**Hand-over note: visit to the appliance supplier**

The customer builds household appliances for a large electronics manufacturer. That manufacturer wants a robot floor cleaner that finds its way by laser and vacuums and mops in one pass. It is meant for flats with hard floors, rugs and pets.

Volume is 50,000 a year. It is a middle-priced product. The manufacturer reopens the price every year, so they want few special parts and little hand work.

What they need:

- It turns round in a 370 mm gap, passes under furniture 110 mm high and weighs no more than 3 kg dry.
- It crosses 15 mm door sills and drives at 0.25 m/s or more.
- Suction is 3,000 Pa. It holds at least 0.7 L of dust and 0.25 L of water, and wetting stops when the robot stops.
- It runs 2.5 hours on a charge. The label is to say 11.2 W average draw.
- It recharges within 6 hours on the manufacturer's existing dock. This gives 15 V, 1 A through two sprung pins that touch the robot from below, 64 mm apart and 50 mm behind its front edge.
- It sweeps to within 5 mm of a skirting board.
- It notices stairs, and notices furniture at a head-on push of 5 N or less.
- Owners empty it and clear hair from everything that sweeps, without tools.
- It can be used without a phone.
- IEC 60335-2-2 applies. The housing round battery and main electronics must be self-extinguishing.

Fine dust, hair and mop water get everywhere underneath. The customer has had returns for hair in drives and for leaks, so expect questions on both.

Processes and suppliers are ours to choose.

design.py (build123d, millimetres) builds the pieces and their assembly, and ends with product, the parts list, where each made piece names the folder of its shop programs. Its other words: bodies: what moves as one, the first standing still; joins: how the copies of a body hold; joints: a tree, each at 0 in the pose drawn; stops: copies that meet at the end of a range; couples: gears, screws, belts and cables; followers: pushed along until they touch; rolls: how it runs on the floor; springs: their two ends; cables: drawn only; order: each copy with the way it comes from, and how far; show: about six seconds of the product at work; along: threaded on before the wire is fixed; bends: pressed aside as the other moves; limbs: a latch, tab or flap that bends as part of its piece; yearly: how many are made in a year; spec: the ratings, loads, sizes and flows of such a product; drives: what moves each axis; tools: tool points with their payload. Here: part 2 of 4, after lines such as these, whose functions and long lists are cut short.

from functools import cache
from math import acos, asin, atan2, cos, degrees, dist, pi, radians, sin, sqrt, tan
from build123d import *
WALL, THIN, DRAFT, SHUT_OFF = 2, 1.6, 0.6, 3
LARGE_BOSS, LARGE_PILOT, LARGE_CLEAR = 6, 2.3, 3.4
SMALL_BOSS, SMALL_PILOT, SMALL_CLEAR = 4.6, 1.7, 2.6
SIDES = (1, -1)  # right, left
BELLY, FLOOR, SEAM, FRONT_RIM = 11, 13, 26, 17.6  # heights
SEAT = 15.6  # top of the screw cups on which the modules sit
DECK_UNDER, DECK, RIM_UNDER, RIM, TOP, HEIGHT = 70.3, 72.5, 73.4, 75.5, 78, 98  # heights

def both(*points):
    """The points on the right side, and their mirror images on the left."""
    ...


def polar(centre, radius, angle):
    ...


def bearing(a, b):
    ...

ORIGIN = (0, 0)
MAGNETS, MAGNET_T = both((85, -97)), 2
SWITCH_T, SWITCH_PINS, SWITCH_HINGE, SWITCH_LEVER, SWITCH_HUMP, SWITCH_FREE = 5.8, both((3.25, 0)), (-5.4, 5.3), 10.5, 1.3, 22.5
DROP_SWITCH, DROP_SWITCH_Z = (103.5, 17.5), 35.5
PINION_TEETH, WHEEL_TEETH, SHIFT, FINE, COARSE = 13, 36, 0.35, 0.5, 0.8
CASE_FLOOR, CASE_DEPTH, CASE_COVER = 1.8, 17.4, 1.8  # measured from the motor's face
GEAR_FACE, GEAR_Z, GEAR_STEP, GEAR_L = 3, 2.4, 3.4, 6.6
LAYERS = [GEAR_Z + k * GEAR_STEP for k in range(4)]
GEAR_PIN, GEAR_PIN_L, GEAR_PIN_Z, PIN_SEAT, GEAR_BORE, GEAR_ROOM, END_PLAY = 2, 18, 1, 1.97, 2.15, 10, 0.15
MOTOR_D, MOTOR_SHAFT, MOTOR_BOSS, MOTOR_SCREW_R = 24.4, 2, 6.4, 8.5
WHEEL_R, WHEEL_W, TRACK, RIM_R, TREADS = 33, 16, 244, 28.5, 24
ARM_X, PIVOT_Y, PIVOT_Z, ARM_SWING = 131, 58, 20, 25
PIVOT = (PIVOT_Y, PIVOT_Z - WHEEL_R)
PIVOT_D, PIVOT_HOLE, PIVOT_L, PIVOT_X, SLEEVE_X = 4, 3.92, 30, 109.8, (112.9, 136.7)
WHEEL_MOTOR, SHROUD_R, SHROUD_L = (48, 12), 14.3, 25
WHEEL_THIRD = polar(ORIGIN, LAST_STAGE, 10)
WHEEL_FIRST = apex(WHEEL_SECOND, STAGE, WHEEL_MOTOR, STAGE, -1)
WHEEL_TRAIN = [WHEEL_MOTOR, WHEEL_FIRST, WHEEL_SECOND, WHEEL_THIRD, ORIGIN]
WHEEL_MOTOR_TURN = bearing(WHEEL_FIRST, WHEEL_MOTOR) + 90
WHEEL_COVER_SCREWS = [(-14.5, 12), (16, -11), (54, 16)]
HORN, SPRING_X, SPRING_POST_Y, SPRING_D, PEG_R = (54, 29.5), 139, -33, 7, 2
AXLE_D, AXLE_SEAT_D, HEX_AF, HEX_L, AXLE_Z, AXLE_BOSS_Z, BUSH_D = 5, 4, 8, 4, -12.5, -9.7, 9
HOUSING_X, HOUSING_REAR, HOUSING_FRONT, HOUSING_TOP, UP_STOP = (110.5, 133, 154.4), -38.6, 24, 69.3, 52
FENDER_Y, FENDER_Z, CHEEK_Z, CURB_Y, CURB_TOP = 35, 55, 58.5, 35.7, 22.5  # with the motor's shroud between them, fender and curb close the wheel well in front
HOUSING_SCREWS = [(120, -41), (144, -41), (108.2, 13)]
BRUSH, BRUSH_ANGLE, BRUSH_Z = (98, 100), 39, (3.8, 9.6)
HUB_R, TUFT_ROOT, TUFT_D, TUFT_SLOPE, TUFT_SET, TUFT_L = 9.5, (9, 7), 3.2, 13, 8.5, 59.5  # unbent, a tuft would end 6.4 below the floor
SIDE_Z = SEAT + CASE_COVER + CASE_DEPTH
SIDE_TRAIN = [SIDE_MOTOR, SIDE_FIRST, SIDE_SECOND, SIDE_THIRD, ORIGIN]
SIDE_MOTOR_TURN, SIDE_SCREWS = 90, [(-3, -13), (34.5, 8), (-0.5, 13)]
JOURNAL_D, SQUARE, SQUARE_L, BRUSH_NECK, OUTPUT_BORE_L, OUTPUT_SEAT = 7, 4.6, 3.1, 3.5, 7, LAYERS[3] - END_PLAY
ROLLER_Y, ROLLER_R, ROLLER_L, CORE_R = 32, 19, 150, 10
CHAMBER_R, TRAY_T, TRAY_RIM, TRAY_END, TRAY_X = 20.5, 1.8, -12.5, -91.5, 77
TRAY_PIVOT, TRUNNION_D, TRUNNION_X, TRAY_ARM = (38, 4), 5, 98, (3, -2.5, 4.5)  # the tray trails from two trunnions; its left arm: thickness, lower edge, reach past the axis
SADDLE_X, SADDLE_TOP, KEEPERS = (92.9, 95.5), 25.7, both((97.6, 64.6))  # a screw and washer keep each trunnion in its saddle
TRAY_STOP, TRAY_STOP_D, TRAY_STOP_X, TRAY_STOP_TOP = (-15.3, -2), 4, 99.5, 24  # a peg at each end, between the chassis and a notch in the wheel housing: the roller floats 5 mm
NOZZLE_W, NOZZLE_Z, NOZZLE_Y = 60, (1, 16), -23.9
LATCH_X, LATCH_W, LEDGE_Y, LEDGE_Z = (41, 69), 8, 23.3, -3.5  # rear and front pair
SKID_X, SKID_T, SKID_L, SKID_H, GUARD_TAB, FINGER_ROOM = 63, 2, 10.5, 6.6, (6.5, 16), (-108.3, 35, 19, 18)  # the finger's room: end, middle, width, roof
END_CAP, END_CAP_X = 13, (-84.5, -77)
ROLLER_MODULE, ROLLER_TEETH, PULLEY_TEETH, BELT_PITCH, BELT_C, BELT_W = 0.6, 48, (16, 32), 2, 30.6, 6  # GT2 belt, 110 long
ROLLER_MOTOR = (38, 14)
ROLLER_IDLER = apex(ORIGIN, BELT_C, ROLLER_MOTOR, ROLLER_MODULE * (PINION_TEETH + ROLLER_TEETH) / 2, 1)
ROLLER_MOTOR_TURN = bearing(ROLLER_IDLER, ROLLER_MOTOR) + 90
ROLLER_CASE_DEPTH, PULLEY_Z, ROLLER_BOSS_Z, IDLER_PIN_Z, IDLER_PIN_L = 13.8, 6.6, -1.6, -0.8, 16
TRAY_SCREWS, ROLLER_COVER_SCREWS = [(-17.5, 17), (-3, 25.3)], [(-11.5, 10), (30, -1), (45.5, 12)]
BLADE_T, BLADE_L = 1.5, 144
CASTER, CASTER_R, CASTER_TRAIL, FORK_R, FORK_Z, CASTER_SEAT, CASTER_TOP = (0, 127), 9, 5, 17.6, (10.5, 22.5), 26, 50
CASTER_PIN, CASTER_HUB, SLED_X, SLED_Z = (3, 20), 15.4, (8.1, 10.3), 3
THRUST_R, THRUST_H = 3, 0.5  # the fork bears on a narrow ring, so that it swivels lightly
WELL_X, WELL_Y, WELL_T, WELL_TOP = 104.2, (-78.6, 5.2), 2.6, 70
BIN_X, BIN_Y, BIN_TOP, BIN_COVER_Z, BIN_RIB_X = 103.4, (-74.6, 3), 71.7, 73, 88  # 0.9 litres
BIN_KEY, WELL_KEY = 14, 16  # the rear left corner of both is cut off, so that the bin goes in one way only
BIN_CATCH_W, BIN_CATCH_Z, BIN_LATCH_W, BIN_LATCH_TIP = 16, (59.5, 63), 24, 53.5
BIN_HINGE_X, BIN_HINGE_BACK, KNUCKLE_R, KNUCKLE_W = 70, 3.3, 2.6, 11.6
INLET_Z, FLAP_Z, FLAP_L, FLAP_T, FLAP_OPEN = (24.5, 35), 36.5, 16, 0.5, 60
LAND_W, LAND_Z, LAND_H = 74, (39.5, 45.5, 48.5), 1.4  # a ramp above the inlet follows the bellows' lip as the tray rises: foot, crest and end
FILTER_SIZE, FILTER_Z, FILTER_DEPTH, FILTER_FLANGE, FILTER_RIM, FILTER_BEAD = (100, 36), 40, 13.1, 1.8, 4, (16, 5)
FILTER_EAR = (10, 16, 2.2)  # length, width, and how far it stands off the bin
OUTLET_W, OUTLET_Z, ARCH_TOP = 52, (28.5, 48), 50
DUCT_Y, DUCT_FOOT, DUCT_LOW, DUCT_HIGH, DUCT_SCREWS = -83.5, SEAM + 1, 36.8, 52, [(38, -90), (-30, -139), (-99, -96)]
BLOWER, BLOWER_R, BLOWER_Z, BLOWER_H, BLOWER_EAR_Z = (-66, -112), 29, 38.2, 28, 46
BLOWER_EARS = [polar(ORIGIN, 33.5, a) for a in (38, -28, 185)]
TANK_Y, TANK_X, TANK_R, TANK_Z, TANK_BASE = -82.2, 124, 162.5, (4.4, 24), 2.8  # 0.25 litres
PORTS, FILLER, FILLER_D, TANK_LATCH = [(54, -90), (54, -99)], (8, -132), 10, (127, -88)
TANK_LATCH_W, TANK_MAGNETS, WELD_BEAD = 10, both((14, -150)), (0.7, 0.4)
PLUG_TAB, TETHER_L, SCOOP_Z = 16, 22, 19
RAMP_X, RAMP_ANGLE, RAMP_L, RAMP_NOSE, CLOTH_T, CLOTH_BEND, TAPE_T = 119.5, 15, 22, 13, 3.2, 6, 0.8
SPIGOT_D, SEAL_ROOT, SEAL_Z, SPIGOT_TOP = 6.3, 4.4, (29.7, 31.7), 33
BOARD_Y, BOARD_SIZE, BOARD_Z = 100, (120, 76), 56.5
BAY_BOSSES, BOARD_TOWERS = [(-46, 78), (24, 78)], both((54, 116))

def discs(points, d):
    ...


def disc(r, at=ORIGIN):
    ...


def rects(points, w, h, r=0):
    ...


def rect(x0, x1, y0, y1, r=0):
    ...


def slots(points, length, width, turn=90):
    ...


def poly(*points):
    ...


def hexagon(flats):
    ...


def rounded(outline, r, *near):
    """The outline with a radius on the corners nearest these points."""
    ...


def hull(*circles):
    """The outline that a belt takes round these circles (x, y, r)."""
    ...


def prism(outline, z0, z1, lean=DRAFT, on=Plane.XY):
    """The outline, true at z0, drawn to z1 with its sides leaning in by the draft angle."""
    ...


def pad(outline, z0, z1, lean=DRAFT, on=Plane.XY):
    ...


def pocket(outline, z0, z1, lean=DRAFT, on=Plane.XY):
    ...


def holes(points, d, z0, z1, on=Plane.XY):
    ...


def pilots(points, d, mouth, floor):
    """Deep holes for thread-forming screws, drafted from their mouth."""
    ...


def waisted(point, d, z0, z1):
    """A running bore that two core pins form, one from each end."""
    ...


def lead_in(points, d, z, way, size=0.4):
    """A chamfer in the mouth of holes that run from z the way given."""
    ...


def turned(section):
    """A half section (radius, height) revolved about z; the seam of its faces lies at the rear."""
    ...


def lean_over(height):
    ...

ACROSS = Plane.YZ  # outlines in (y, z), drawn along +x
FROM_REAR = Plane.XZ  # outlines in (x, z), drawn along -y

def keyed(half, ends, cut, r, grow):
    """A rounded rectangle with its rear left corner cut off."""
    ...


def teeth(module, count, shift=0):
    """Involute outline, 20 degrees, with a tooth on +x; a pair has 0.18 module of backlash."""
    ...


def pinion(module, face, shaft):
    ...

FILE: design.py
def make_wheel_output_gear():
    face = CASE_DEPTH - 0.4 - LAYERS[3]
    with BuildPart() as gear:
        pad(teeth(COARSE, WHEEL_TEETH, -SHIFT), 0, face, 0)
        pocket(disc(10.6) - disc(4.6), face, face / 2, 2)
        holes([ORIGIN], AXLE_SEAT_D, 0, face)
        lead_in([ORIGIN], AXLE_SEAT_D, 0, 1, 0.3)
    return gear.part


def make_side_output_gear():
    """It runs on a pin above its teeth and on a journal below, and its square drives the brush; z = 0 on the toothed face."""
    shoulder = SIDE_Z - BRUSH_Z[1] - LAYERS[3]
    seat = SIDE_Z - BRUSH_Z[0] - 1.8 - LAYERS[3]  # of the screw over whose head the brush snaps
    with BuildPart() as gear:
        pad(teeth(FINE, WHEEL_TEETH, -SHIFT), 0, GEAR_FACE, 0)
        pad(disc(4.6), GEAR_FACE, CASE_DEPTH - END_PLAY - LAYERS[3])
        pad(disc(JOURNAL_D / 2), GEAR_FACE, shoulder)
        pad(rects([ORIGIN], SQUARE, SQUARE, 0.5), shoulder, shoulder + SQUARE_L, 0)
        pad(disc(BRUSH_NECK / 2), shoulder + SQUARE_L, seat, 0)
        holes([ORIGIN], GEAR_BORE, 0, OUTPUT_BORE_L)
        holes([ORIGIN], SMALL_PILOT, 1, seat)
    return gear.part


def motor_screws(motor, turn, radius=MOTOR_SCREW_R):
    return [polar(motor, radius, turn), polar(motor, radius, turn + 180)]


def lugs(points, d, middle):
    """Screw bosses on a case's wall, each tied in toward its middle."""
    return Sketch() + [hull((*p, d / 2), (*polar(p, 5, bearing(p, middle)), d / 2 + 1)) for p in points]


def train_room(train, turn, output_r, grow=0):
    return hull(*[(*p, GEAR_ROOM + grow) for p in train[1:4]], (*train[4], output_r + grow), (*train[0], 4.8 + grow), *[(*p, 3.1 + grow) for p in motor_screws(train[0], turn)])


def wheel_room(grow=0):
    return train_room(WHEEL_TRAIN, WHEEL_MOTOR_TURN, 15.7, grow)


def side_room(grow=0):
    return train_room(SIDE_TRAIN, SIDE_MOTOR_TURN, GEAR_ROOM, grow)


def train_seats(train, turn):
    """In a gear case: the bosses that carry the three pins, and the motor's seat."""
    for at, z in zip(train[1:4], LAYERS):
        pad(disc(2.3, at), CASE_FLOOR, z - END_PLAY)
    holes(train[1:4], PIN_SEAT, GEAR_PIN_Z, CASE_DEPTH)
    holes(train[:1], MOTOR_BOSS + 0.1, 0, CASE_FLOOR)
    holes(motor_screws(train[0], turn), 2.8, 0, CASE_FLOOR)


def train_keepers(train, count):
    """In a cover: the bosses that keep the gears on their pins."""
    for at, z in list(zip(train[1:4], LAYERS))[:count]:
        pad(disc(2.3, at), CASE_DEPTH, z + GEAR_L + END_PLAY)
    pad(discs(train[1:4], 4.6), CASE_DEPTH + CASE_COVER, CASE_DEPTH + CASE_COVER + 1)
    holes(train[1:4], PIN_SEAT, LAYERS[0], GEAR_PIN_Z + GEAR_PIN_L)


def left_hand(part):
    with BuildPart() as left:
        mirror(part, about=Plane.YZ)
    return left.part


# ---------------------------------------------------------------- drive wheels


def reamed(blank, z0, z1, d=BUSH_D):
    """The moulding with the seat of its bush or pin reamed through."""
    with BuildPart() as case:
        add(blank)
        holes([ORIGIN], d, z0, z1)
    return case.part


AXLE_BOSS = (AXLE_BOSS_Z, LAYERS[3] - 0.3)
HOOK_Z = SPRING_X - ARM_X + 1.6


def hook_window(side=1):
    """Under the nose that keeps the spring's hook on its peg."""
    return rects([(side * (HORN[0] + 2.4), HORN[1])], 2, 2.4)


@cache
def wheel_case_blank():
    """The swing arm; origin on the axle, in the plane of the motor's face."""
    sleeve = [x - ARM_X for x in SLEEVE_X]
    stop = rect(-12.5, -9.5, 10, UP_STOP - WHEEL_R)
    with BuildPart() as case:
        pad(wheel_room(THIN) + lugs(WHEEL_COVER_SCREWS, SMALL_BOSS + 0.2, WHEEL_THIRD) + stop, 0, CASE_DEPTH)
        pad(hull((*PIVOT, 4.2), (*WHEEL_MOTOR, SHROUD_R), (*WHEEL_FIRST, 9)) + hull((*HORN, 5), (HORN[0] - 4, 18, 7)), 0, CASE_FLOOR, 0)
        pad(rect(HORN[0] - 1.6, HORN[0] + 1.3, 16, HORN[1]), CASE_FLOOR, HOOK_Z - 2.8)
        pocket(wheel_room() - discs(WHEEL_COVER_SCREWS, SMALL_BOSS), CASE_DEPTH, CASE_FLOOR)
        pad(disc(SHROUD_R, WHEEL_MOTOR) - disc(MOTOR_D / 2 + 0.25, WHEEL_MOTOR), 0, -SHROUD_L)
        pad(disc(4.2, PIVOT) + hull((*PIVOT, 1), (*polar(WHEEL_MOTOR, SHROUD_R - 0.7, bearing(WHEEL_MOTOR, PIVOT)), 1)), 0, sleeve[0])
        pad(disc(4.2, PIVOT), 0, sleeve[1])
        pad(disc(PEG_R, HORN), CASE_FLOOR, HOOK_Z + 2.4)
        pad(rects([(HORN[0] + 2, HORN[1])], 2.6, 2.2), HOOK_Z, HOOK_Z + 2.2)
        pocket(hook_window(), 0, HOOK_Z, 0)
        for end, way in zip(AXLE_BOSS, SIDES):
            pad(disc(BUSH_D / 2 + 1.9), 0, end)
            pocket(disc(BUSH_D / 2 - 0.3 + lean_over(abs(end))), end, 0)
            lead_in([ORIGIN], BUSH_D - 0.4, end, way, 0.6)
        waisted(PIVOT, PIVOT_D + 0.1, *sleeve)
        pilots(WHEEL_COVER_SCREWS, SMALL_PILOT, CASE_DEPTH, CASE_FLOOR)
        train_seats(WHEEL_TRAIN, WHEEL_MOTOR_TURN)
    return case.part


def make_right_wheel_gear_case():
    return reamed(wheel_case_blank(), *AXLE_BOSS)


@cache
def make_right_wheel_gear_cover():
    with BuildPart() as cover:
        pad(wheel_room(THIN - 0.2) + lugs(WHEEL_COVER_SCREWS, SMALL_BOSS + 0.2, WHEEL_THIRD), CASE_DEPTH, CASE_DEPTH + CASE_COVER)
        train_keepers(WHEEL_TRAIN, 2)
        holes(WHEEL_COVER_SCREWS, SMALL_CLEAR, CASE_DEPTH, CASE_DEPTH + CASE_COVER)
    return cover.part


def wheel_hollows():
    """The rooms of tyre, gear case and motor under the housing, and of the tray's stop peg under the switch."""
    inner, middle, outer = HOUSING_X
    x, y = DROP_SWITCH
    rooms = [
        (rect(inner + 1.9, middle - 1.8, HOUSING_REAR + 1.9, FENDER_Y - 1.8), HOUSING_TOP - 1.8), (rect(middle - 5, middle + 5, -8.5, 60), CHEEK_Z),
        (rect(middle - 5, outer - 1.8, HOUSING_REAR + 1.9, 60), UP_STOP), (rect(inner - 2, middle, HOUSING_FRONT, 60), FENDER_Z),
        (rect(x - 4.9, inner, y - 4.1, y + 2.1) - discs(HOUSING_SCREWS[2:], LARGE_BOSS - 0.4), DROP_SWITCH_Z - WALL), (rect(x - 8, x - 3, y - 4.1, y + 2.1), TRAY_STOP_TOP),
    ]
    return [solid for outline, top in rooms for solid in prism(outline, SEAT, top)]


@cache
def make_right_wheel_housing():
    """Hood and fender over the tyre; it stops both ends of the arm's swing and carries spring and drop switch."""
    inner, middle, outer = HOUSING_X
    pins = [(DROP_SWITCH[0] + x, DROP_SWITCH[1]) for x, _ in SWITCH_PINS]
    spring_z = WHEEL_R + HORN[1]
    with BuildPart() as housing:
        pad(rect(inner, middle + 0.4, HOUSING_REAR, HOUSING_FRONT) + rect(inner, ARM_X - 0.5, 0, FENDER_Y + 0.8), SEAT, HOUSING_TOP)
        pad(rect(middle - 3, outer, HOUSING_REAR, -8), SEAT, UP_STOP + 1.8)
        pad(discs(HOUSING_SCREWS[:2], LARGE_BOSS), SEAT, SEAT + 9)
        pad(discs(HOUSING_SCREWS[2:], LARGE_BOSS), SEAT, DROP_SWITCH_Z)
        pad(rect(DROP_SWITCH[0] - 6.5, inner + 1, DROP_SWITCH[1] - 5.7, DROP_SWITCH[1] + 3.7), SEAT, DROP_SWITCH_Z)
        pad(discs(pins, 1.9), DROP_SWITCH_Z, DROP_SWITCH_Z + SWITCH_T - 1, 0)
        pad(disc(PEG_R + 1, (SPRING_X, SPRING_POST_Y)), UP_STOP + 1.8, spring_z - 1)
        pad(rect(middle - 1, SPRING_X, SPRING_POST_Y - 1, SPRING_POST_Y + 1), UP_STOP + 1.8, spring_z - 1.5)
        pad(rect(SPRING_X - 0.9, SPRING_X + 0.9, SPRING_POST_Y, SPRING_POST_Y + 16), UP_STOP + 1.8, spring_z - 5)
        pad(disc(PEG_R, (SPRING_X, SPRING_POST_Y)), spring_z - 1, DECK_UNDER - 0.5)  # the deck keeps the hook on
        add(wheel_hollows(), mode=Mode.SUBTRACT)
        pocket(disc(1.2, (SPRING_X, SPRING_POST_Y)), UP_STOP, spring_z - 2.5)
        pilots(HOUSING_SCREWS[:2], LARGE_PILOT, SEAT, SEAT + 9)
        pilots(HOUSING_SCREWS[2:], LARGE_PILOT, SEAT, DROP_SWITCH_Z - WALL)
    return housing.part


def make_left_wheel_gear_case():
    return left_hand(make_right_wheel_gear_case())


def make_left_wheel_gear_cover():
    return left_hand(make_right_wheel_gear_cover())


def make_left_wheel_housing():
    return left_hand(make_right_wheel_housing())


def make_wheel_hub():
    half = WHEEL_W / 2
    seat = ARM_X + AXLE_Z - TRACK / 2
    with BuildPart() as hub:
        for way in SIDES:
            pad(disc(RIM_R), 0, way * half, 2)
        pocket(disc(RIM_R - 2.1), half, WALL - half, 1)
        pad(disc(6.8), WALL - half, ARM_X + AXLE_BOSS_Z - 0.3 - TRACK / 2)
        for k in range(6):
            pad(Rot(0, 0, 60 * k) * rect(6, RIM_R - 1.5, -0.65, 0.65), WALL - half, -1.5)
        pocket(hexagon(HEX_AF + 0.15), -half, seat)
        holes([ORIGIN], AXLE_D - 0.14, seat, half)
        lead_in([ORIGIN], AXLE_D - 0.14, seat, 1, 0.3)
    return hub.part


def make_tyre():
    half, root = WHEEL_W / 2, WHEEL_R - 1.8
    with BuildPart() as tyre:
        pad(disc(WHEEL_R), -1, 1, 0)
        for way in SIDES:  # two staggered rows of blocks beside the middle rib
            with BuildSketch(mode=Mode.PRIVATE) as row:
                Circle(root)
                with PolarLocations(WHEEL_R - 1.6, TREADS, 90 / TREADS * way):
                    Rectangle(3, 4.6)
            pad(row.sketch, way, way * half, 1)
        for way in SIDES:
            pocket(disc(RIM_R), 0, way * half, 2)
    return tyre.part


def shaft_section(journal, length):
    running, seat = AXLE_D / 2 - 0.03, AXLE_SEAT_D / 2 + 0.03
    return [(0, 0), (running, 0), (running, journal - 0.8), (seat, journal), (seat, length - 0.4), (seat - 0.3, length), (0, length)]


def headed_shaft(journal, length):
    """Hexagon head, running journal and knurled seat; z = 0 under the head."""
    with BuildPart() as shaft:
        add(turned(poly(*shaft_section(journal, length))))
        pad(hexagon(HEX_AF), 0, -HEX_L, 0)
    return shaft.part


WHEEL_AXLE = (LAYERS[3] - AXLE_Z, CASE_DEPTH - 0.4 - AXLE_Z)


def make_wheel_axle():
    return headed_shaft(*WHEEL_AXLE)


SPRING_L, SPRING_WIRE = HORN[0] - SPRING_POST_Y - 2 * PEG_R, 0.7


def make_wheel_spring():
    """Drawn between its two pegs; the loops that go round them are left out."""
    return tube(SPRING_D, SPRING_D - 2 * SPRING_WIRE, SPRING_L)


# ---------------------------------------------------------------- side brushes


@cache
def side_case_blank():
    """Origin on the brush's axis, in the plane of the motor's face."""
    with BuildPart() as case:
        pad(side_room(1.5) + lugs(SIDE_SCREWS, LARGE_BOSS, (12, 3)), 0, CASE_DEPTH)
        pocket(side_room() - discs(SIDE_SCREWS, LARGE_BOSS - 0.4), CASE_DEPTH, CASE_FLOOR)
        pad(disc(2.3), CASE_FLOOR, OUTPUT_SEAT)
        pocket(disc(GEAR_PIN / 2 - 0.15), OUTPUT_SEAT, 0)
        pilots(SIDE_SCREWS, LARGE_PILOT, CASE_DEPTH, CASE_FLOOR)
        train_seats(SIDE_TRAIN, SIDE_MOTOR_TURN)
    return case.part


def make_right_side_gear_case():
    return reamed(side_case_blank(), 0, OUTPUT_SEAT, PIN_SEAT)


@cache
def make_right_side_gear_base():
    end = SIDE_Z - BRUSH_Z[1] - 1
    with BuildPart() as base:
        pad(side_room(1.3) + lugs(SIDE_SCREWS, LARGE_BOSS, (12, 3)), CASE_DEPTH, CASE_DEPTH + CASE_COVER)
        pad(disc(JOURNAL_D / 2 + 1.9), CASE_DEPTH + CASE_COVER, end)
        pocket(disc(JOURNAL_D / 2 + 0.1), CASE_DEPTH, end)
        train_keepers(SIDE_TRAIN, 3)
        holes(SIDE_SCREWS, LARGE_CLEAR, CASE_DEPTH, CASE_DEPTH + CASE_COVER)
    return base.part


def make_left_side_gear_case():
    return left_hand(make_right_side_gear_case())


def make_left_side_gear_base():
    return left_hand(make_right_side_gear_base())


def tuft_seats():
    return [Rot(0, 0, 120 * k) * Location((TUFT_ROOT[0], 0, TUFT_ROOT[1]), (0, 90 + TUFT_SLOPE, 0)) for k in range(3)]


def arm_line(along, above):
    """A point (radius, height) along a tuft's hole and above its axis."""
    return polar(polar(TUFT_ROOT, along, -TUFT_SLOPE), above, 90 - TUFT_SLOPE)


def brush_hub_blank():
    """Its underside is a cone, which rides up a rug's edge; its lip snaps over the head of the screw in the gear."""
    low, high = BRUSH_Z
    half = TUFT_D / 2 + 0.9
    arms = turned(poly((4, high), (HUB_R, high), arm_line(TUFT_SET, half), arm_line(TUFT_SET, -half), arm_line(0, -half), (4, arm_line(0, -half)[1])))
    with BuildPart() as hub:
        add(turned(poly((0, low), (4.2, low), (HUB_R - 0.1, high - 1.8), (HUB_R, high), (0, high))))
        add([arms & prism(Rot(0, 0, 120 * k) * rect(3, 20, -2.8, 2.8), high, 0, 2)[0] for k in range(3)])
        pocket(rects([ORIGIN], SQUARE + 0.1, SQUARE + 0.1), high, high - SQUARE_L, 0)
        holes([ORIGIN], 4.8, low, low + 1.8)
        holes([ORIGIN], BRUSH_NECK + 0.1, low, high)
        lead_in([ORIGIN], BRUSH_NECK + 0.1, low + 1.8, 1, 0.2)
    return hub.part


def make_side_brush_hub():
    """Three soft arms, drilled for their tufts."""
    with BuildPart() as hub:
        add(brush_hub_blank())
        with Locations(*tuft_seats()):
            Cylinder(TUFT_D / 2, 2 * TUFT_SET, align=(Align.CENTER, Align.CENTER, Align.MIN), mode=Mode.SUBTRACT)
    return hub.part


def make_bristle_tuft():
    """Fans out from its root along z."""
    bound = TUFT_SET + 1
    lift = (0.8 - arm_line(TUFT_L, 0)[1]) / cos(radians(TUFT_SLOPE))
    place = lambda x, y, s: Pos(x * (1 - s / 2) - lift * s**2 * (3 - s) / 2, y * (1 + 3 * s), bound + s * (TUFT_L - bound))
    with BuildPart() as tuft:
        pad(disc(TUFT_D / 2 - 0.02), 0, bound, 0)
        for x, y in [ORIGIN] + [polar(ORIGIN, 0.62 * ring, 60 * k / ring + 15 * ring) for ring in (1, 2) for k in range(6 * ring)]:
            loft([place(x, y, s) * hexagon(0.5) for s in (0, 0.3, 0.6, 1)], ruled=True)
    return tuft.part


def make_felt_washer():
    return tube(13, JOURNAL_D, 1.2)


# ---------------------------------------------------------------- roller


def chamber(radius, bottom=TRAY_RIM):
    flare = radius + lean_over(-bottom)
    return (disc(radius) & rect(-40, 40, 0, 40)) + poly((-radius, 0), (-flare, bottom), (flare, bottom), (radius, 0))


def nozzle(grow=0):
    return rect(-NOZZLE_W / 2 - grow, NOZZLE_W / 2 + grow, NOZZLE_Z[0] - grow, NOZZLE_Z[1] + grow, 3 + grow)


def latch_places(y):
    return both((LATCH_X[1], y), (LATCH_X[0], -y))


def latch_windows():
    return rects(latch_places(LEDGE_Y - 0.55), LATCH_W + 0.4, 1.6)


def tray_angle(z):
    """How far the tray is lifted when its stop pegs stand at this height."""
    reach = dist(TRAY_PIVOT, TRAY_STOP)
    return round(degrees(asin((z - ROLLER_R - TRAY_PIVOT[1]) / reach) - asin((TRAY_STOP[1] - TRAY_PIVOT[1]) / reach)), 2)


def tray_pegs(face, side, on=Plane.XY, origin=0):
    """Trunnion and stop peg, on an end face of the tray."""
    for at, d, end in ((TRAY_PIVOT, TRUNNION_D, TRUNNION_X), (TRAY_STOP, TRAY_STOP_D, TRAY_STOP_X)):
        pad(disc(d / 2, at), face - origin, side * end - origin, DRAFT, on)
        holes([at], d - 3, face + side - origin, side * end - origin, on)


def make_roller_tray():
    """Hood over the roller, built about the roller's axis; its right trunnion is on the gear cover."""
    outer, top = CHAMBER_R + TRAY_T, CHAMBER_R + 10
    (y, z), (thick, low, past) = TRAY_PIVOT, TRAY_ARM
    arm = prism(poly((10, low), (y + 10, low), (y + 10, z + past), (y, z + past), (10, 16)), TRAY_END, TRAY_END + 5, 0, ACROSS)[0]
    with BuildPart() as tray:
        add(prism(chamber(outer), TRAY_END, TRAY_X, 0, ACROSS)[0] & prism(rect(TRAY_END, 100, -40, 40), TRAY_RIM, top)[0])
        collar = prism(rect(-NOZZLE_W / 2 - 2.6, NOZZLE_W / 2 + 2.6, -40, -10), TRAY_RIM, NOZZLE_Z[1] + 2)[0]  # for the bellows
        add(split(collar, FROM_REAR.offset(-NOZZLE_Y), Keep.BOTTOM, mode=Mode.PRIVATE))
        pad(rects(latch_places(LEDGE_Y - 2), LATCH_W + 2, 4), TRAY_RIM, LEDGE_Z)
        add(arm & prism(rect(TRAY_END, TRAY_END + thick, 0, y + past), TRAY_RIM, top)[0])
        pad(disc(TRUNNION_D / 2 + 1.3, TRAY_PIVOT), TRAY_END + 0.5, 0.3 - SADDLE_X[0], DRAFT, ACROSS)
        tray_pegs(TRAY_END + 0.5, -1, ACROSS)
        for y, z in TRAY_SCREWS:
            add(prism(hull((y, z, 2.3), (y, z - 9, 2.4)), TRAY_X, 60, 0, ACROSS)[0] & prism(rect(TRAY_X - 6.8, 100, -40, 40), 0, top)[0])
        add(prism(chamber(CHAMBER_R), TRAY_END, TRAY_X, 0, ACROSS)[0] & prism(rect(TRAY_END + TRAY_T, 100, -40, 40), TRAY_RIM, top)[0], mode=Mode.SUBTRACT)
        saddle = prism(rect(END_CAP_X[0] + 2, END_CAP_X[0] + 3.9, -30, 30), outer, TRAY_RIM, 0.5)[0]
        add(saddle & prism(chamber(outer - 1), TRAY_END, 0, 0, ACROSS)[0])
        pocket(rect(TRAY_END + 3, -70, -END_CAP / 2 - 0.35, END_CAP / 2 + 0.35), TRAY_RIM, END_CAP / 2 + 0.1)
        pocket(nozzle(), -NOZZLE_Y, 5, DRAFT, FROM_REAR)
        holes(TRAY_SCREWS, SMALL_PILOT, TRAY_X - 5.5, TRAY_X, ACROSS)
    return tray.part


def guard_skids():
    return rects(both((SKID_X, LEDGE_Y + SKID_L / 2 + 0.15)), SKID_T, SKID_L - 0.3)


def make_roller_guard():
    """Frames the floor slot and holds the roller's end cap; its hooks have 55 degree backs, and let go at a pull of 20 N on its tab."""
    under, edge = TRAY_RIM - 1.8, CHAMBER_R + TRAY_T + 0.2
    hook = [(LEDGE_Y + 0.25, under), (LEDGE_Y + 1.55, under), (LEDGE_Y + 1.3, LEDGE_Z + 3), (LEDGE_Y + 0.4, LEDGE_Z + 3), (LEDGE_Y - 0.7, LEDGE_Z + 1), (LEDGE_Y - 0.7, LEDGE_Z + 0.49), (LEDGE_Y + 0.1, LEDGE_Z - 0.07)]
    ramp = poly((LEDGE_Y, under), (LEDGE_Y + 1.5, under), (LEDGE_Y + SKID_L, under + SKID_H), (LEDGE_Y + SKID_L, under + SKID_H + 0.8), (LEDGE_Y, under + SKID_H + 0.8))
    reach, width = GUARD_TAB
    with BuildPart() as guard:
        pad(rect(TRAY_END, TRAY_X - 0.3, -edge, edge, 2) + rects(latch_places(LEDGE_Y - 0.45), LATCH_W + 6, 4), under, TRAY_RIM, 0)
        pad(rects([(TRAY_END, FINGER_ROOM[1] - ROLLER_Y)], 2 * reach, width, 3), under, TRAY_RIM, 0)
        pocket(rect(-ROLLER_L / 2 + 1, ROLLER_L / 2 - 1, -15.5, 15.5, 2) + latch_windows(), under, TRAY_RIM, 0)
        for way, latch in zip((-1, 1), LATCH_X):
            for x in (latch, -latch):
                add(prism(poly(*[(way * y, z) for y, z in hook]), x - LATCH_W, x + LATCH_W, 0, ACROSS)[0] & prism(rects([(x, 0)], LATCH_W, 60), under, 0)[0])
            pad(rects([(0, way * (CHAMBER_R - 0.9))], ROLLER_L - 10, 1.6), TRAY_RIM, TRAY_RIM + 2)
        add([prism(ramp, -TRAY_X, TRAY_X, 0, ACROSS)[0] & skid for skid in prism(guard_skids(), under, 0)])  # lift it over the edge of a rug
        pad(rect(END_CAP_X[0] + 2, END_CAP_X[0] + 4, -END_CAP / 2 + 0.5, END_CAP / 2 - 0.5), TRAY_RIM, -END_CAP / 2 - 0.1)
        pad(rect(END_CAP_X[0] - 2, END_CAP_X[0] - 0.2, -END_CAP / 2, END_CAP / 2), TRAY_RIM, 0)
    return guard.part


LIP_SECTION = [(-21.5, 0), (-16, 0), (-16, -1), (-17.2, -1), (-15.8, -4.4), (-16.6, -4.4), (-18.4, -1), (-21.5, -1)]
LIP_L = 146


def make_guard_lip():
    with BuildPart() as lip:
        pad(poly(*LIP_SECTION), -LIP_L / 2, LIP_L / 2, 0, ACROSS)
    return lip.part


BELLOWS = [(0, 0, 2), (0.6, 0, 2.1), (3.1, 6.2, 8.4), (4.9, 4.3, 5.6), (5.8, 3.4, 4.4)]  # along it, inside and outside beyond the nozzle

def make_bellows():
    """One deep fold, 0.8 thick, in 30 Shore A rubber; its lip lies so lightly on the bin that the tray sinks by its own weight.
    The lip stands halfway out to the crest, so that suction does not lift it."""
    with BuildPart() as bellows:
        loft([Pos(0, 0, z) * nozzle(outer) for z, _, outer in BELLOWS], ruled=True)
        loft([Pos(0, 0, z) * nozzle(inner) for z, inner, _ in BELLOWS], ruled=True, mode=Mode.SUBTRACT)
    return bellows.part


def roller_room(grow=0):
    return hull((*ORIGIN, 11.9 + grow), (*ROLLER_IDLER, 15.6 + grow), (*ROLLER_MOTOR, 5.6 + grow), *[(*p, 3.1 + grow) for p in motor_screws(ROLLER_MOTOR, ROLLER_MOTOR_TURN, 8)])


def roller_case_blank():
    """Also the tray's end wall; origin on the roller's axis, in the plane of the motor's face."""
    with BuildPart() as case:
        walls = roller_room(1.5) + lugs(ROLLER_COVER_SCREWS, SMALL_BOSS + 0.2, (16, 10))
        pad(walls + chamber(CHAMBER_R + TRAY_T) + lugs(TRAY_SCREWS, 6, ORIGIN) + disc(12.5, ROLLER_MOTOR), 0, CASE_FLOOR)
        pad(walls, 0, ROLLER_CASE_DEPTH)
        pocket(roller_room(), ROLLER_CASE_DEPTH, CASE_FLOOR)
        pad(disc(BUSH_D / 2 + 1.9), ROLLER_BOSS_Z, PULLEY_Z - 0.2)
        pad(disc(3.2, ROLLER_IDLER), CASE_FLOOR, GEAR_Z - END_PLAY)
        pad(disc(3.2, ROLLER_IDLER), 0, IDLER_PIN_Z - 1)
        pocket(disc(BUSH_D / 2 - 0.2), PULLEY_Z, ROLLER_BOSS_Z)
        lead_in([ORIGIN], BUSH_D - 0.4, PULLEY_Z - 0.2, -1, 0.6)
        holes([ROLLER_IDLER], 2.96, IDLER_PIN_Z, GEAR_Z)
        holes([ROLLER_MOTOR], 10.1, 0, CASE_FLOOR)
        holes(motor_screws(ROLLER_MOTOR, ROLLER_MOTOR_TURN, 8), 2.8, 0, CASE_FLOOR)
        holes(TRAY_SCREWS, SMALL_CLEAR, 0, CASE_FLOOR)
        pilots(ROLLER_COVER_SCREWS, SMALL_PILOT, ROLLER_CASE_DEPTH, CASE_FLOOR)
    return case.part


def make_roller_gear_case():
    return reamed(roller_case_blank(), ROLLER_BOSS_Z, PULLEY_Z)


def make_roller_gear_cover():
    top = ROLLER_CASE_DEPTH + CASE_COVER
    ears = hull((*TRAY_PIVOT, 4.5), (32, 12, 9)) + hull((*TRAY_STOP, 3.4), (*ORIGIN, 8))
    with BuildPart() as cover:
        pad(roller_room(1.35) + lugs(ROLLER_COVER_SCREWS, SMALL_BOSS + 0.2, (16, 10)) + ears, ROLLER_CASE_DEPTH, top)
        tray_pegs(TRAY_X + top, 1, origin=TRAY_X)
        pad(disc(3.2, ROLLER_IDLER), top, top + 0.6)
        holes([ROLLER_IDLER], 2.96, ROLLER_CASE_DEPTH, IDLER_PIN_Z + IDLER_PIN_L + 0.2)
        holes(ROLLER_COVER_SCREWS, SMALL_CLEAR, ROLLER_CASE_DEPTH, top)
    return cover.part


def pulley_r(count):
    return count * BELT_PITCH / (2 * pi) - 0.25  # GT2: the cords lie 0.25 outside the teeth


def pulley_teeth(count):
    return disc(pulley_r(count)) - discs([polar(ORIGIN, pulley_r(count) - 0.15, 360 * (k + 0.5) / count) for k in range(count)], 1.2)


def make_roller_pinion():
    return pinion(ROLLER_MODULE, 4.2, 2.3)


def make_roller_idler_gear():
    """Gear and small pulley in one."""
    face, length = PULLEY_Z - GEAR_Z, ROLLER_CASE_DEPTH - END_PLAY - GEAR_Z
    with BuildPart() as idler:
        pad(teeth(ROLLER_MODULE, ROLLER_TEETH, -SHIFT), 0, face, 0)
        pocket(disc(11.2) - disc(4.2), 0, face / 2, 2)
        pad(pulley_teeth(PULLEY_TEETH[0]), face, length, 0)
        holes([ORIGIN], 3.15, 0, length)
    return idler.part


def make_roller_pulley():
    length = BELT_W + 0.8
    with BuildPart() as pulley:
        pad(pulley_teeth(PULLEY_TEETH[1]), 0, length, 0)
        pad(disc(11.2), length - 0.8, length, 0)
        pocket(disc(7.4) - disc(4.4), length, 2.2, 2)
        holes([ORIGIN], AXLE_SEAT_D, 0, length)
        lead_in([ORIGIN], AXLE_SEAT_D, 0, 1, 0.3)
    return pulley.part


ROLLER_SHAFT_Z = ROLLER_BOSS_Z - 0.2
ROLLER_SHAFT = (PULLEY_Z - ROLLER_SHAFT_Z, PULLEY_Z + BELT_W + 0.8 - ROLLER_SHAFT_Z)


def make_roller_shaft():
    return headed_shaft(*ROLLER_SHAFT)


def make_timing_belt():
    run = lambda out: hull((*ORIGIN, pulley_r(PULLEY_TEETH[1]) + out), (*ROLLER_IDLER, pulley_r(PULLEY_TEETH[0]) + out))
    with BuildPart() as belt:  # teeth left out
        pad(run(0.63) - run(0), 0, BELT_W, 0)
    return belt.part


def core_bore():
    return prism(disc(CORE_R - 1.4), -ROLLER_L / 2, ROLLER_L / 2 - 6.2)[0]


def make_roller_core():
    half = ROLLER_L / 2
    with BuildPart() as core:
        pad(disc(CORE_R), -half, half, 0)
        for way in SIDES:
            pad(disc(CORE_R + 2), way * half, way * (half - 2), 0)
            pad(rects([ORIGIN], BLADE_T + 3, ROLLER_L - 3), way * (CORE_R - 1), way * (CORE_R + 3), 1, FROM_REAR)
            pocket(rects([ORIGIN], BLADE_T + 0.2, BLADE_L + 0.4), way * (CORE_R + 3), way * CORE_R, DRAFT, FROM_REAR)
        add(core_bore(), mode=Mode.SUBTRACT)
        pocket(hexagon(HEX_AF + 0.3), half, half - HEX_L - 0.2)
        pocket(disc(8.2) - disc(6.6), half, half - HEX_L, 1)
    return core.part


def make_roller_blade():
    with BuildPart() as blade:
        pad(rects([ORIGIN], BLADE_T, ROLLER_R - CORE_R - 0.1), -BLADE_L / 2, BLADE_L / 2, 0)
    return blade.part


def make_bristle_strip():
    """A tufted tape, laid on the core as a chevron."""
    pitch, count = 6, 24
    with BuildPart() as stitch:
        pad((disc(CORE_R + 1.2) - disc(CORE_R)) & rect(0, 20, -2.6, 2.6), -pitch / 2, pitch / 2, 0)
        pad(disc(1.4), CORE_R + 0.6, ROLLER_R - 0.1, 0, ACROSS)
    with BuildPart() as strip:
        with Locations(*[Location((0, 0, z), (0, 0, 45 - 1.25 * abs(z))) for z in [pitch * (k + 0.5 - count / 2) for k in range(count)]]):
            add(stitch.part)
    return strip.part


BEARING_X, BEARING_W = END_CAP_X[1] - 5, 4


def make_roller_plug():
    """Closes the core's idle end and carries its journal; in the roller's coordinates."""
    end = -ROLLER_L / 2
    with BuildPart() as plug:
        pad(disc(CORE_R - 1.48), end, end + 7)
        pocket(disc(CORE_R - 3.2), end + 7, end + 2, 1)
        pad(disc(2.7), end, BEARING_X + BEARING_W)
        pad(disc(2.04), BEARING_X + BEARING_W, BEARING_X, 0)
        holes([ORIGIN], 1.6, end + 2, BEARING_X + 1.5)
    return plug.part


def make_roller_end_cap():
    with BuildPart() as cap:
        pad(rects([ORIGIN], END_CAP, END_CAP, 2.5), END_CAP_X[1], END_CAP_X[0])
        holes([ORIGIN], 8.9, BEARING_X, END_CAP_X[1])  # seat of a 684 bearing
        holes([ORIGIN], 7, BEARING_X - 1, BEARING_X)
        lead_in([ORIGIN], 8.9, END_CAP_X[1], -1)
    return cap.part


# ---------------------------------------------------------------- caster

STEM_SEAT, STEM_GROOVE = FORK_Z[1] - 1.9, CASTER_TOP + 0.2
STEM_CLIP = STEM_GROOVE - STEM_SEAT


def jaw_slits():
    """Above the rear of the axle's seats: they free the rear jaws."""
    return rects(both((sum(SLED_X) / 2, -CASTER_TRAIL - 0.9)), SLED_X[1] - SLED_X[0] + 0.4, 1.2)


def make_caster_fork():
    """Two sleds lift it over an edge too high for its wheel; the wheel snaps out downward with its pin, to be cleaned."""
    low, high = FORK_Z
    y, r = -CASTER_TRAIL, CASTER_PIN[0] / 2
    sled = prism(poly((y - 4, high), (y - 4, CASTER_R - 3.4), (-1, SLED_Z), (1, SLED_Z), (14.5, low), (14.5, high)), -20, 20, 0, ACROSS)[0]
    plates = (rects(both((sum(SLED_X) / 2, 5.5)), SLED_X[1] - SLED_X[0], 29) + rects(both((SLED_X[1] + 0.5, y + 1.9)), 2, 4.4)) & disc(FORK_R - 0.6)
    mouth = poly((y - r, CASTER_R), (y - r, CASTER_R - 0.6), (y - r + 0.45, CASTER_R - 1.15), (y - r + 0.45, CASTER_R - 1.5), (y - r - 1, 2), (y + r + 0.3, 2), (y + r, CASTER_R))
    with BuildPart() as fork:
        add(turned(rounded(poly((0, low), (FORK_R, low), (FORK_R - 0.3, high), (0, high)), 2.5, (FORK_R, high))))
        pocket(disc(FORK_R - 1.8), low, STEM_SEAT, 1)
        add([sled & plate for plate in prism(plates, STEM_SEAT, 0)])
        pad(disc(4.5), high, CASTER_SEAT - THRUST_H)
        pad(disc(THRUST_R), CASTER_SEAT - THRUST_H, CASTER_SEAT)
        holes([ORIGIN], 3.9, STEM_SEAT, CASTER_SEAT)
        pocket(mouth + disc(r, (y, CASTER_R)), -SLED_X[1], SLED_X[1], 0, ACROSS)
        pocket(jaw_slits(), high, CASTER_R)
    return fork.part


def make_caster_wheel():
    with BuildPart() as wheel:
        with BuildSketch(mode=Mode.PRIVATE) as section:
            with BuildLine():
                ThreePointArc((CASTER_R - 1.3, -7), (CASTER_R, 0), (CASTER_R - 1.3, 7))
                Polyline((CASTER_R - 1.3, 7), (0, 7), (0, -7), (CASTER_R - 1.3, -7))
            make_face()
        add(turned(section.sketch))
        for way in SIDES:
            pocket(disc(6.2), 7 * way, way, 2)
            pad(disc(3.2), way, CASTER_HUB / 2 * way)
        waisted(ORIGIN, 3.12, -CASTER_HUB / 2, CASTER_HUB / 2)
    return wheel.part


def stem_section():
    """z = 0 on the head's seat; the groove takes a DIN 6799 clip."""
    groove, r = STEM_CLIP, 1.98
    return [(0, -1.4), (3.3, -1.4), (3.3, 0), (r, 0), (r, groove), (1.6, groove), (1.6, groove + 0.65), (r, groove + 0.65), (r, groove + 2), (r - 0.3, groove + 2.3), (0, groove + 2.3)]


def make_caster_stem():
    """It turns in a long bore of the chassis, with a film of silicone grease."""
    with BuildPart() as stem:
        add(turned(poly(*stem_section())))
    return stem.part


# ---------------------------------------------------------------- bin and air path


def bin_plan(inset=0):
    """At the bin's rim."""
    out = lean_over(BIN_TOP - FLOOR) - inset
    return keyed(BIN_X, BIN_Y, BIN_KEY, 5.4, out)


BIN_REAR, BIN_FRONT = BIN_Y[0] - lean_over(BIN_TOP - FLOOR), BIN_Y[1] + lean_over(BIN_TOP - FLOOR)  # at the rim
BIN_HINGE = (BIN_REAR - BIN_HINGE_BACK, BIN_TOP)
FLANGE_TOP = FILTER_Z + FILTER_SIZE[1] / 2 + FILTER_RIM
COVER_REST = (BIN_Y[0] - lean_over(FLANGE_TOP - FLOOR) - FILTER_FLANGE, FLANGE_TOP)  # the cover swings right back, onto the filter frame
BIN_OPEN = round(270 + bearing(BIN_HINGE, COVER_REST) + degrees(acos((BIN_COVER_Z + THIN - BIN_TOP) / dist(BIN_HINGE, COVER_REST))), 1)


def latch_eye():
    return rect(-BIN_CATCH_W / 2 - 0.3, BIN_CATCH_W / 2 + 0.3, BIN_CATCH_Z[0] - 0.1, BIN_CATCH_Z[1] + 0.5)


def hinge_lugs():
    """In plan: a pair on the bin for each knuckle of the cover."""
    width = (GEAR_PIN_L - KNUCKLE_W) / 2 - 0.2
    return rects(both(*[(BIN_HINGE_X + way * (GEAR_PIN_L - width) / 2, BIN_HINGE[0]) for way in SIDES]), width, 10)


def bin_inlet():
    return rect(1 - NOZZLE_W / 2, NOZZLE_W / 2 - 1, *INLET_Z, 3)


def bin_face(z, out=0):
    """A point of the bin's front wall, seen from the side."""
    return BIN_Y[1] + lean_over(z - FLOOR) + out, z


def filter_outline(grow=0):
    return rects([ORIGIN], FILTER_SIZE[0] + 2 * grow, FILTER_SIZE[1] + 2 * grow, 4 + grow)


def make_dust_bin():
    low, high = BIN_CATCH_Z
    foot, crest, top = LAND_Z
    r, wall = KNUCKLE_R, BIN_HINGE_BACK + 0.6
    lug = prism(Pos(*BIN_HINGE) * (disc(r) + poly((0, 0), (0, -r), (wall, -r - 0.8), (wall, 0))), -BIN_X, BIN_X, 0, ACROSS)[0]
    with BuildPart() as box:
        pad(bin_plan(), BIN_TOP, FLOOR)
        chamfer(box.edges().group_by(Axis.Z)[0], 1.4)  # leads it past the bellows
        pocket(bin_plan(THIN), BIN_TOP, FLOOR + THIN)
        pocket(bin_inlet(), 5, -10, 0, FROM_REAR)
        pocket(Pos(0, FILTER_Z) * filter_outline(), 65, 85, 0, FROM_REAR)
        barb = poly((BIN_FRONT - 0.5, low), (BIN_FRONT + 1, low), (BIN_FRONT + 1, low + 0.6), (BIN_FRONT - 0.5, high))
        pad(barb, -BIN_CATCH_W / 2, BIN_CATCH_W / 2, 0, ACROSS)
        land = poly(bin_face(foot, -THIN / 2), bin_face(foot), bin_face(crest, LAND_H), bin_face(top), bin_face(top, -THIN / 2))
        pad(land, -LAND_W / 2, LAND_W / 2, 0, ACROSS)
        add([lug & slab for end in (BIN_TOP + 5, BIN_TOP - 12) for slab in prism(hinge_lugs(), BIN_TOP, end)])
        holes([BIN_HINGE], GEAR_BORE, -BIN_X, BIN_X, ACROSS)
    return box.part


def finger_wells(grow=0):
    return rects([(0, sum(BIN_Y) / 2 + 6 + way * 13) for way in SIDES], 56 + 2 * grow, 17 + 2 * grow, 5 + grow)


def make_bin_cover():
    """It swings open on two pins when a thumb lifts its one latch; the bar between two finger wells is the handle."""
    top, r = BIN_COVER_Z + THIN, KNUCKLE_R
    (y, z), inner, knee = BIN_HINGE, BIN_FRONT + 0.1, BIN_CATCH_Z[0] - 2.5
    knuckle = prism(disc(r, BIN_HINGE) + rect(y - r, y + r, z, top), -BIN_X, BIN_X, 0, ACROSS)[0]
    strap = poly((y - r, BIN_COVER_Z), (y - 0.9, top), (BIN_REAR + 1, top), (BIN_REAR + 1, BIN_COVER_Z))
    latch = poly((inner, top), (inner + 1.3, top), (inner + 1.3, knee), (inner + 4.8, BIN_LATCH_TIP + 0.9), (inner + 3.9, BIN_LATCH_TIP), (inner + 0.15, knee - 0.6))
    with BuildPart() as cover:
        pad(bin_plan() + rects([(0, inner)], BIN_LATCH_W, 2.6), BIN_COVER_Z, top, 0)
        for side in SIDES:
            pad(strap, side * BIN_HINGE_X - KNUCKLE_W / 2, side * BIN_HINGE_X + KNUCKLE_W / 2, 0, ACROSS)
        pad(bin_plan(3.2) - bin_plan(4.6), BIN_COVER_Z, BIN_COVER_Z - 8)
        pad(finger_wells(THIN), BIN_COVER_Z, BIN_COVER_Z - 11, 2)
        pocket(finger_wells(), top, top - 11, 2)
        add([knuckle & slab for slab in prism(rects(both((BIN_HINGE_X, y)), KNUCKLE_W, 10), BIN_COVER_Z, z - 5)])
        holes([BIN_HINGE], PIN_SEAT, -BIN_X, BIN_X, ACROSS)
        add(prism(latch, -BIN_LATCH_W, BIN_LATCH_W, 0, ACROSS)[0] & prism(rects([(0, inner)], BIN_LATCH_W, 14), BIN_COVER_Z, BIN_LATCH_TIP - 1)[0])
        pocket(latch_eye(), -BIN_FRONT + 0.5, -BIN_FRONT - 5, 0, FROM_REAR)
    return cover.part


def make_cover_gasket():
    return sheet(bin_plan() - bin_plan(3), 2)


def make_inlet_flap():
    """Bonded above y = 0 inside the bin; the air lifts it, and it keeps the dust in."""
    return sheet(rect(-NOZZLE_W / 2 - 2, NOZZLE_W / 2 + 2, -FLAP_L, 6, 2), FLAP_T)


FILTER_FLOOR = 1.4 - FILTER_DEPTH


def filter_ear(side):
    """In section: it stands off the bin, for a fingertip."""
    (length, _, gap), root = FILTER_EAR, FILTER_SIZE[0] / 2 + 4
    return [(side * x, z) for x, z in ((root - 2, 0), (root, 0), (root + 4, gap), (root + length, gap), (root + length, gap + 1.3), (root + 3.6, gap + 1.3), (root - 0.5, FILTER_FLANGE), (root - 2, FILTER_FLANGE))]


def make_filter_frame():
    """It is pulled out by its ears, and the filters are pushed out through its grid; z = 0 on the bin's rear face, pointing out."""
    with BuildPart() as frame:
        pad(filter_outline(FILTER_RIM), 0, FILTER_FLANGE, 0)
        pad(filter_outline(-0.1), 0, -FILTER_DEPTH)
        for side in SIDES:
            pad(poly(*filter_ear(side)), -FILTER_EAR[1] / 2, FILTER_EAR[1] / 2, 0, FROM_REAR)
        for way in SIDES:  # beads that click behind the bin's wall
            edge, (width, depth) = way * FILTER_SIZE[1] / 2, FILTER_BEAD
            pad(poly((edge - way * 0.5, -1.1), (edge + way * 0.45, -2.3), (edge + way * 0.45, -2.7), (edge - way * 0.5, -depth)), -width / 2, width / 2, 0, ACROSS)
        pocket(filter_outline(-1.4), FILTER_FLANGE, FILTER_FLOOR)
        pocket(rects([(x, y) for x in (-36, -12, 12, 36) for y in (-7.6, 7.6)], 21.5, 13.2, 1.5), -FILTER_DEPTH, FILTER_FLOOR, 0)
    return frame.part


def sheet(outline, thickness):
    with BuildPart() as cut:
        pad(outline, 0, thickness, 0)
    return cut.part


def make_mesh_prefilter():
    return sheet(filter_outline(-1.7), 0.5)


def make_foam_prefilter():
    return sheet(filter_outline(-1.7), 3)


def make_filter_gasket():
    """Soft foam, 10 kPa at a quarter: it presses with 8 N. Bonded to the cartridge's rim, it also covers the joint to the frame."""
    return sheet(filter_outline() - filter_outline(-3), 3)


def make_hepa_filter():
    depth, count = 10, 22
    folds = [(-47.4 + 94.8 * k / (2 * count), 0.6 + (depth - 1.8) * (k % 2)) for k in range(2 * count + 1)]
    with BuildPart() as cartridge:
        pad(filter_outline(-1.37), depth, 0)
        pocket(filter_outline(-3), 0, depth, 0)
        pad(poly(*folds, *[(x, z + 0.6) for x, z in reversed(folds)]), -15.2, 15.2, 0, FROM_REAR)
    return cartridge.part


def blower_screws():
    return [(BLOWER[0] + x, BLOWER[1] + y) for x, y in BLOWER_EARS]


def duct_plan(inset=0):
    shape = hull((*BLOWER, 26 - inset), *[(*p, 4.6 - inset) for p in blower_screws()], (26, -93, 4 - inset), (26, -80, 4 - inset), (-50, -80, 4 - inset))
    return shape & rect(-200, 200, -200, DUCT_Y - inset)


def duct_mouth(inset=0):
    return rect(inset - 29.5, 29.5 - inset, -96 + inset, DUCT_Y - inset)


def duct_ears():
    return Sketch() + [hull((*ear, 3.2), (*root, 3.3)) for ear, root in zip(DUCT_SCREWS, ((27, -90), (-37, -129), (-88, -104)))]


def duct_hollows():
    opening = rect(-OUTLET_W / 2, OUTLET_W / 2, DUCT_Y - 5, DUCT_Y + 5)
    return prism(duct_plan(THIN), DUCT_FOOT, DUCT_LOW - THIN) + prism(duct_mouth(THIN), DUCT_FOOT, DUCT_HIGH - THIN) + prism(opening, DUCT_FOOT, OUTLET_Z[1])


def make_air_duct():
    """Leads from the window in the bin well under the blower; the chassis is its floor."""
    with BuildPart() as duct:
        pad(duct_plan(), DUCT_FOOT, DUCT_LOW)
        pad(duct_mouth(), DUCT_FOOT, DUCT_HIGH)
        pad(duct_ears(), DUCT_LOW - THIN, DUCT_LOW, 0)
        pad(discs(blower_screws(), SMALL_BOSS + 0.4), DUCT_LOW, BLOWER_EAR_Z)
        add(duct_hollows(), mode=Mode.SUBTRACT)
        holes([BLOWER], 26, DUCT_LOW - THIN, DUCT_LOW)
        holes(DUCT_SCREWS, SMALL_CLEAR, DUCT_LOW - THIN, DUCT_LOW)
        pilots(blower_screws(), SMALL_PILOT, BLOWER_EAR_Z, DUCT_LOW)
    return duct.part


def make_duct_gasket():
    return sheet(rect(-30.2, 30.2, 0, DUCT_HIGH + 0.2 - DUCT_FOOT) - rect(-OUTLET_W / 2, OUTLET_W / 2, -1, OUTLET_Z[1] - DUCT_FOOT), 4)


def make_duct_floor_gasket():
    return sheet(duct_plan(-1) + rect(-30.2, 30.2, DUCT_Y, WELL_Y[0] - WELL_T) - duct_plan(2.4), 1.5)


def make_blower_gasket():
    return tube(44, 28, 2)


# ---------------------------------------------------------------- water tank and mop


def tank_plan(inset=0):
    x, front = TANK_X - inset, TANK_Y - inset
    return rounded(disc(TANK_R - inset) & rect(-x, x, -200, front), 4.5 - inset, *both((x, front), (x, -105)))


TANK_POSTS = both((22, -105), (85, -110), (30, -140))


def tether_end():
    return (FILLER[0] - TETHER_L, FILLER[1])


def plug_room(grow=0):
    """The hollow in the chassis over the filler plug."""
    return hull((*FILLER, FILLER_D / 2 + 2.8 + grow), (*tether_end(), 3.8 + grow)) + rects([(FILLER[0] + PLUG_TAB / 2, FILLER[1])], PLUG_TAB + 1.6 + 2 * grow, 9.6 + 2 * grow)


def make_water_tank():
    low, high = TANK_Z
    roof, (x, y), (bead, melt) = high - THIN, TANK_LATCH, WELD_BEAD
    latch = [(TANK_X - 1, low), (x + 0.6, low), (x + 0.85, SEAM + 0.1), (x + 1.9, SEAM + 0.1), (x + 1.9, SEAM + 0.7), (x + 0.4, SEAM + 3.5), (x - 0.5, SEAM + 3.5), (x - 1.2, low + 1.8), (TANK_X - 1, low + 1.8)]
    scoop = lambda grow: rects([(FILLER[0] + PLUG_TAB + 1.5, FILLER[1])], 19 + 2 * grow, 16 + 2 * grow, 5 + grow)
    r = SPIGOT_D / 2
    spigot = turned(poly((0, high), (r + 0.1, high), (r, SEAL_Z[0]), (SEAL_ROOT / 2, SEAL_Z[0]), (SEAL_ROOT / 2, SEAL_Z[1]), (r, SEAL_Z[1]), (r, SPIGOT_TOP - 0.7), (r - 0.5, SPIGOT_TOP), (0, SPIGOT_TOP)))
    with BuildPart() as tank:
        pad(tank_plan(), low, high)
        pocket(tank_plan(THIN), low, roof)
        pad(rects(TANK_POSTS, 1.5, 12), roof, low + 0.2)  # baffles, clear of the weld
        pad(disc(2.8, PORTS[0]), roof, low + 1.2)  # dip tube to the pump
        pad(disc(3, PORTS[1]), roof, low)  # drip tube to the cloth
        with Locations(*PORTS):  # each O-ring lies in a groove
            add(spigot)
        pocket(discs(PORTS, 2.8), low, SEAL_Z[0] - 1.6)
        holes(PORTS, 1.6, roof, SPIGOT_TOP)
        # energy directors, which melt into the base in the ultrasonic weld: round the wall and round the drip tube
        pad(tank_plan((THIN - bead) / 2) - tank_plan((THIN + bead) / 2), low, low - melt, 35)
        pad(disc(2.1 + bead / 2, PORTS[1]) - disc(2.1 - bead / 2, PORTS[1]), low, low - melt, 35)
        # the plug lies on the roof, so that no air stays above the filler, with its tab over a finger scoop
        pad(scoop(THIN), roof, SCOOP_Z - THIN)
        pad(disc(3, tether_end()), roof, roof - 3.4)
        pocket(scoop(0), high, SCOOP_Z, 3)
        holes([FILLER], FILLER_D, roof, high)
        holes([tether_end()], 3, high - 3.4, high)
        pad(discs(TANK_MAGNETS, 8.6), roof, high - MAGNET_T - 1.4)  # the magnets hold its tail up
        holes(TANK_MAGNETS, 6.1, high - MAGNET_T, high)
        for side in SIDES:  # pinch the two latches to take it off
            add(prism(poly(*[(side * u, z) for u, z in latch]), -y - 6, -y + 6, 0, FROM_REAR)[0] & prism(rects([(side * x, y)], 14, TANK_LATCH_W), low, SEAM + 4, SHUT_OFF)[0])
    return tank.part


RAMP = Location((0, TANK_Y, TANK_BASE), (RAMP_ANGLE, 0, 0))


def ramp_section():
    """Under and upper side: the cloth runs up the ramp, and the nose hides its edge."""
    foot = (TANK_Y, TANK_BASE)
    crest = polar(foot, RAMP_L, RAMP_ANGLE)
    lip = polar(crest, 3, RAMP_ANGLE - 87)
    tip = lip[0] + RAMP_NOSE
    return [foot, crest, lip, (tip, BELLY - 0.9)], [(tip, BELLY - 0.4), (tip - 3, BELLY - 0.4), polar(lip, 2.4, 60), polar(crest, 2, 60), (TANK_Y, TANK_Z[0])]


def make_tank_base():
    under, over = ramp_section()
    with BuildPart() as base:
        pad(tank_plan(), TANK_Z[0], TANK_BASE, 2)
        pad(poly((TANK_Y - 1, TANK_BASE), *under, *over, (TANK_Y - 1, TANK_Z[0])), -RAMP_X, RAMP_X, 0, ACROSS)
        pad(tank_plan(THIN + 0.15) - tank_plan(THIN + 1.35), TANK_Z[0], TANK_Z[0] + 1.5)
        holes(PORTS[1:], 1.6, TANK_BASE, TANK_Z[0])
        pocket(slots([(0, PORTS[1][1])], 200, 2.4, 0) + disc(4, PORTS[1]), TANK_BASE, TANK_BASE + 0.5, 0)  # spreads the water across the cloth; flat under the drip tube's weld
    return base.part


def make_filler_plug():
    """With pull tab and tether. Its pinhole lets air in as the pump draws, and is too fine for water to run out."""
    r, anchor = FILLER_D / 2, (-TETHER_L, 0)
    with BuildPart() as plug:
        pad(disc(r + 2) + rect(0, PLUG_TAB, -4, 4, 3) + rect(-TETHER_L, 0, -1.5, 1.5) + disc(3, anchor), 0, 1.2, 0)
        add(turned(poly((r + 0.15, 0), (r + 0.1, -3), (r - 0.5, -4), (r - 1.8, -4), (r - 1.9, 0))))
        pad(disc(1.65, anchor), 0, -3)
        pocket(disc(0.6), 0, 1.2, 20)
    return plug.part


CLOTH_PRESS = CLOTH_T - TANK_BASE
CLOTH_FOLD = TANK_Y - (CLOTH_BEND + CLOTH_PRESS) * tan(radians(RAMP_ANGLE / 2))
CLOTH_FLAP = RAMP_L - 0.5 - (TANK_Y - CLOTH_FOLD)


def cloth_plan():
    return tank_plan() & rect(-200, 200, -200, CLOTH_FOLD - 1)


def make_mop_cloth():
    """Its front runs up the tank's ramp; the floor presses its pile down by 0.4."""
    centre = (CLOTH_FOLD, CLOTH_T + CLOTH_BEND)
    inner, outer = [[polar(centre, r, k * RAMP_ANGLE / 2 - 90) for k in range(3)] for r in (CLOTH_BEND, CLOTH_BEND + CLOTH_T)]
    with BuildSketch() as flap:
        with BuildLine():
            Polyline(inner[0], (CLOTH_FOLD - 2, CLOTH_T), (CLOTH_FOLD - 2, 0), outer[0])
            ThreePointArc(*inner)
            ThreePointArc(*outer)
            Polyline(inner[2], polar(inner[2], CLOTH_FLAP, RAMP_ANGLE), polar(outer[2], CLOTH_FLAP, RAMP_ANGLE), outer[2])
        make_face()
    with BuildPart() as cloth:
        pad(cloth_plan(), 0, CLOTH_T, 0)
        pad(flap.sketch, -RAMP_X, RAMP_X, 0, ACROSS)
    return cloth.part


def make_hook_tape():
    return sheet(rects([ORIGIN], 70, 20), TAPE_T)


# ---------------------------------------------------------------- boards


def board_holes():
    return [(x, y - BOARD_Y) for x, y in BAY_BOSSES + BOARD_TOWERS]


BOARD_CORNER, BOARD_HOLE = 8, 2.7


# Side-entry sockets round the main board: the way each faces, and its place along that edge
SOCKETS = {
    "battery": (180, -6), "left wheel": (180, -26.5), "left cliff": (180, 7.5), "left brush": (180, 24.5),
    "right wheel": (0, -6), "right drop": (0, -26.5), "right cliff": (0, 7.5), "right brush": (0, 24.5),
    "blower": (270, -42), "speaker": (270, -31.5), "left drop": (270, -24), "left rear cliff": (270, -14), "right rear cliff": (270, 20), "roller": (270, 33), "scanner": (270, 42.6), "pump": (270, 52.9),
    "left bump": (90, -46), "left front cliff": (90, -37), "strip": (90, -12), "contacts": (90, -1.5), "keys": (90, 10.5), "right front cliff": (90, 37), "right bump": (90, 46),
}


def socket(name):
    """The middle of its mouth, on the board's edge."""
    facing, along = SOCKETS[name]
    x, y = BOARD_SIZE[0] / 2, BOARD_SIZE[1] / 2
    return {0: (x, along), 90: (along, y), 180: (-x, along), 270: (along, -y)}[facing]
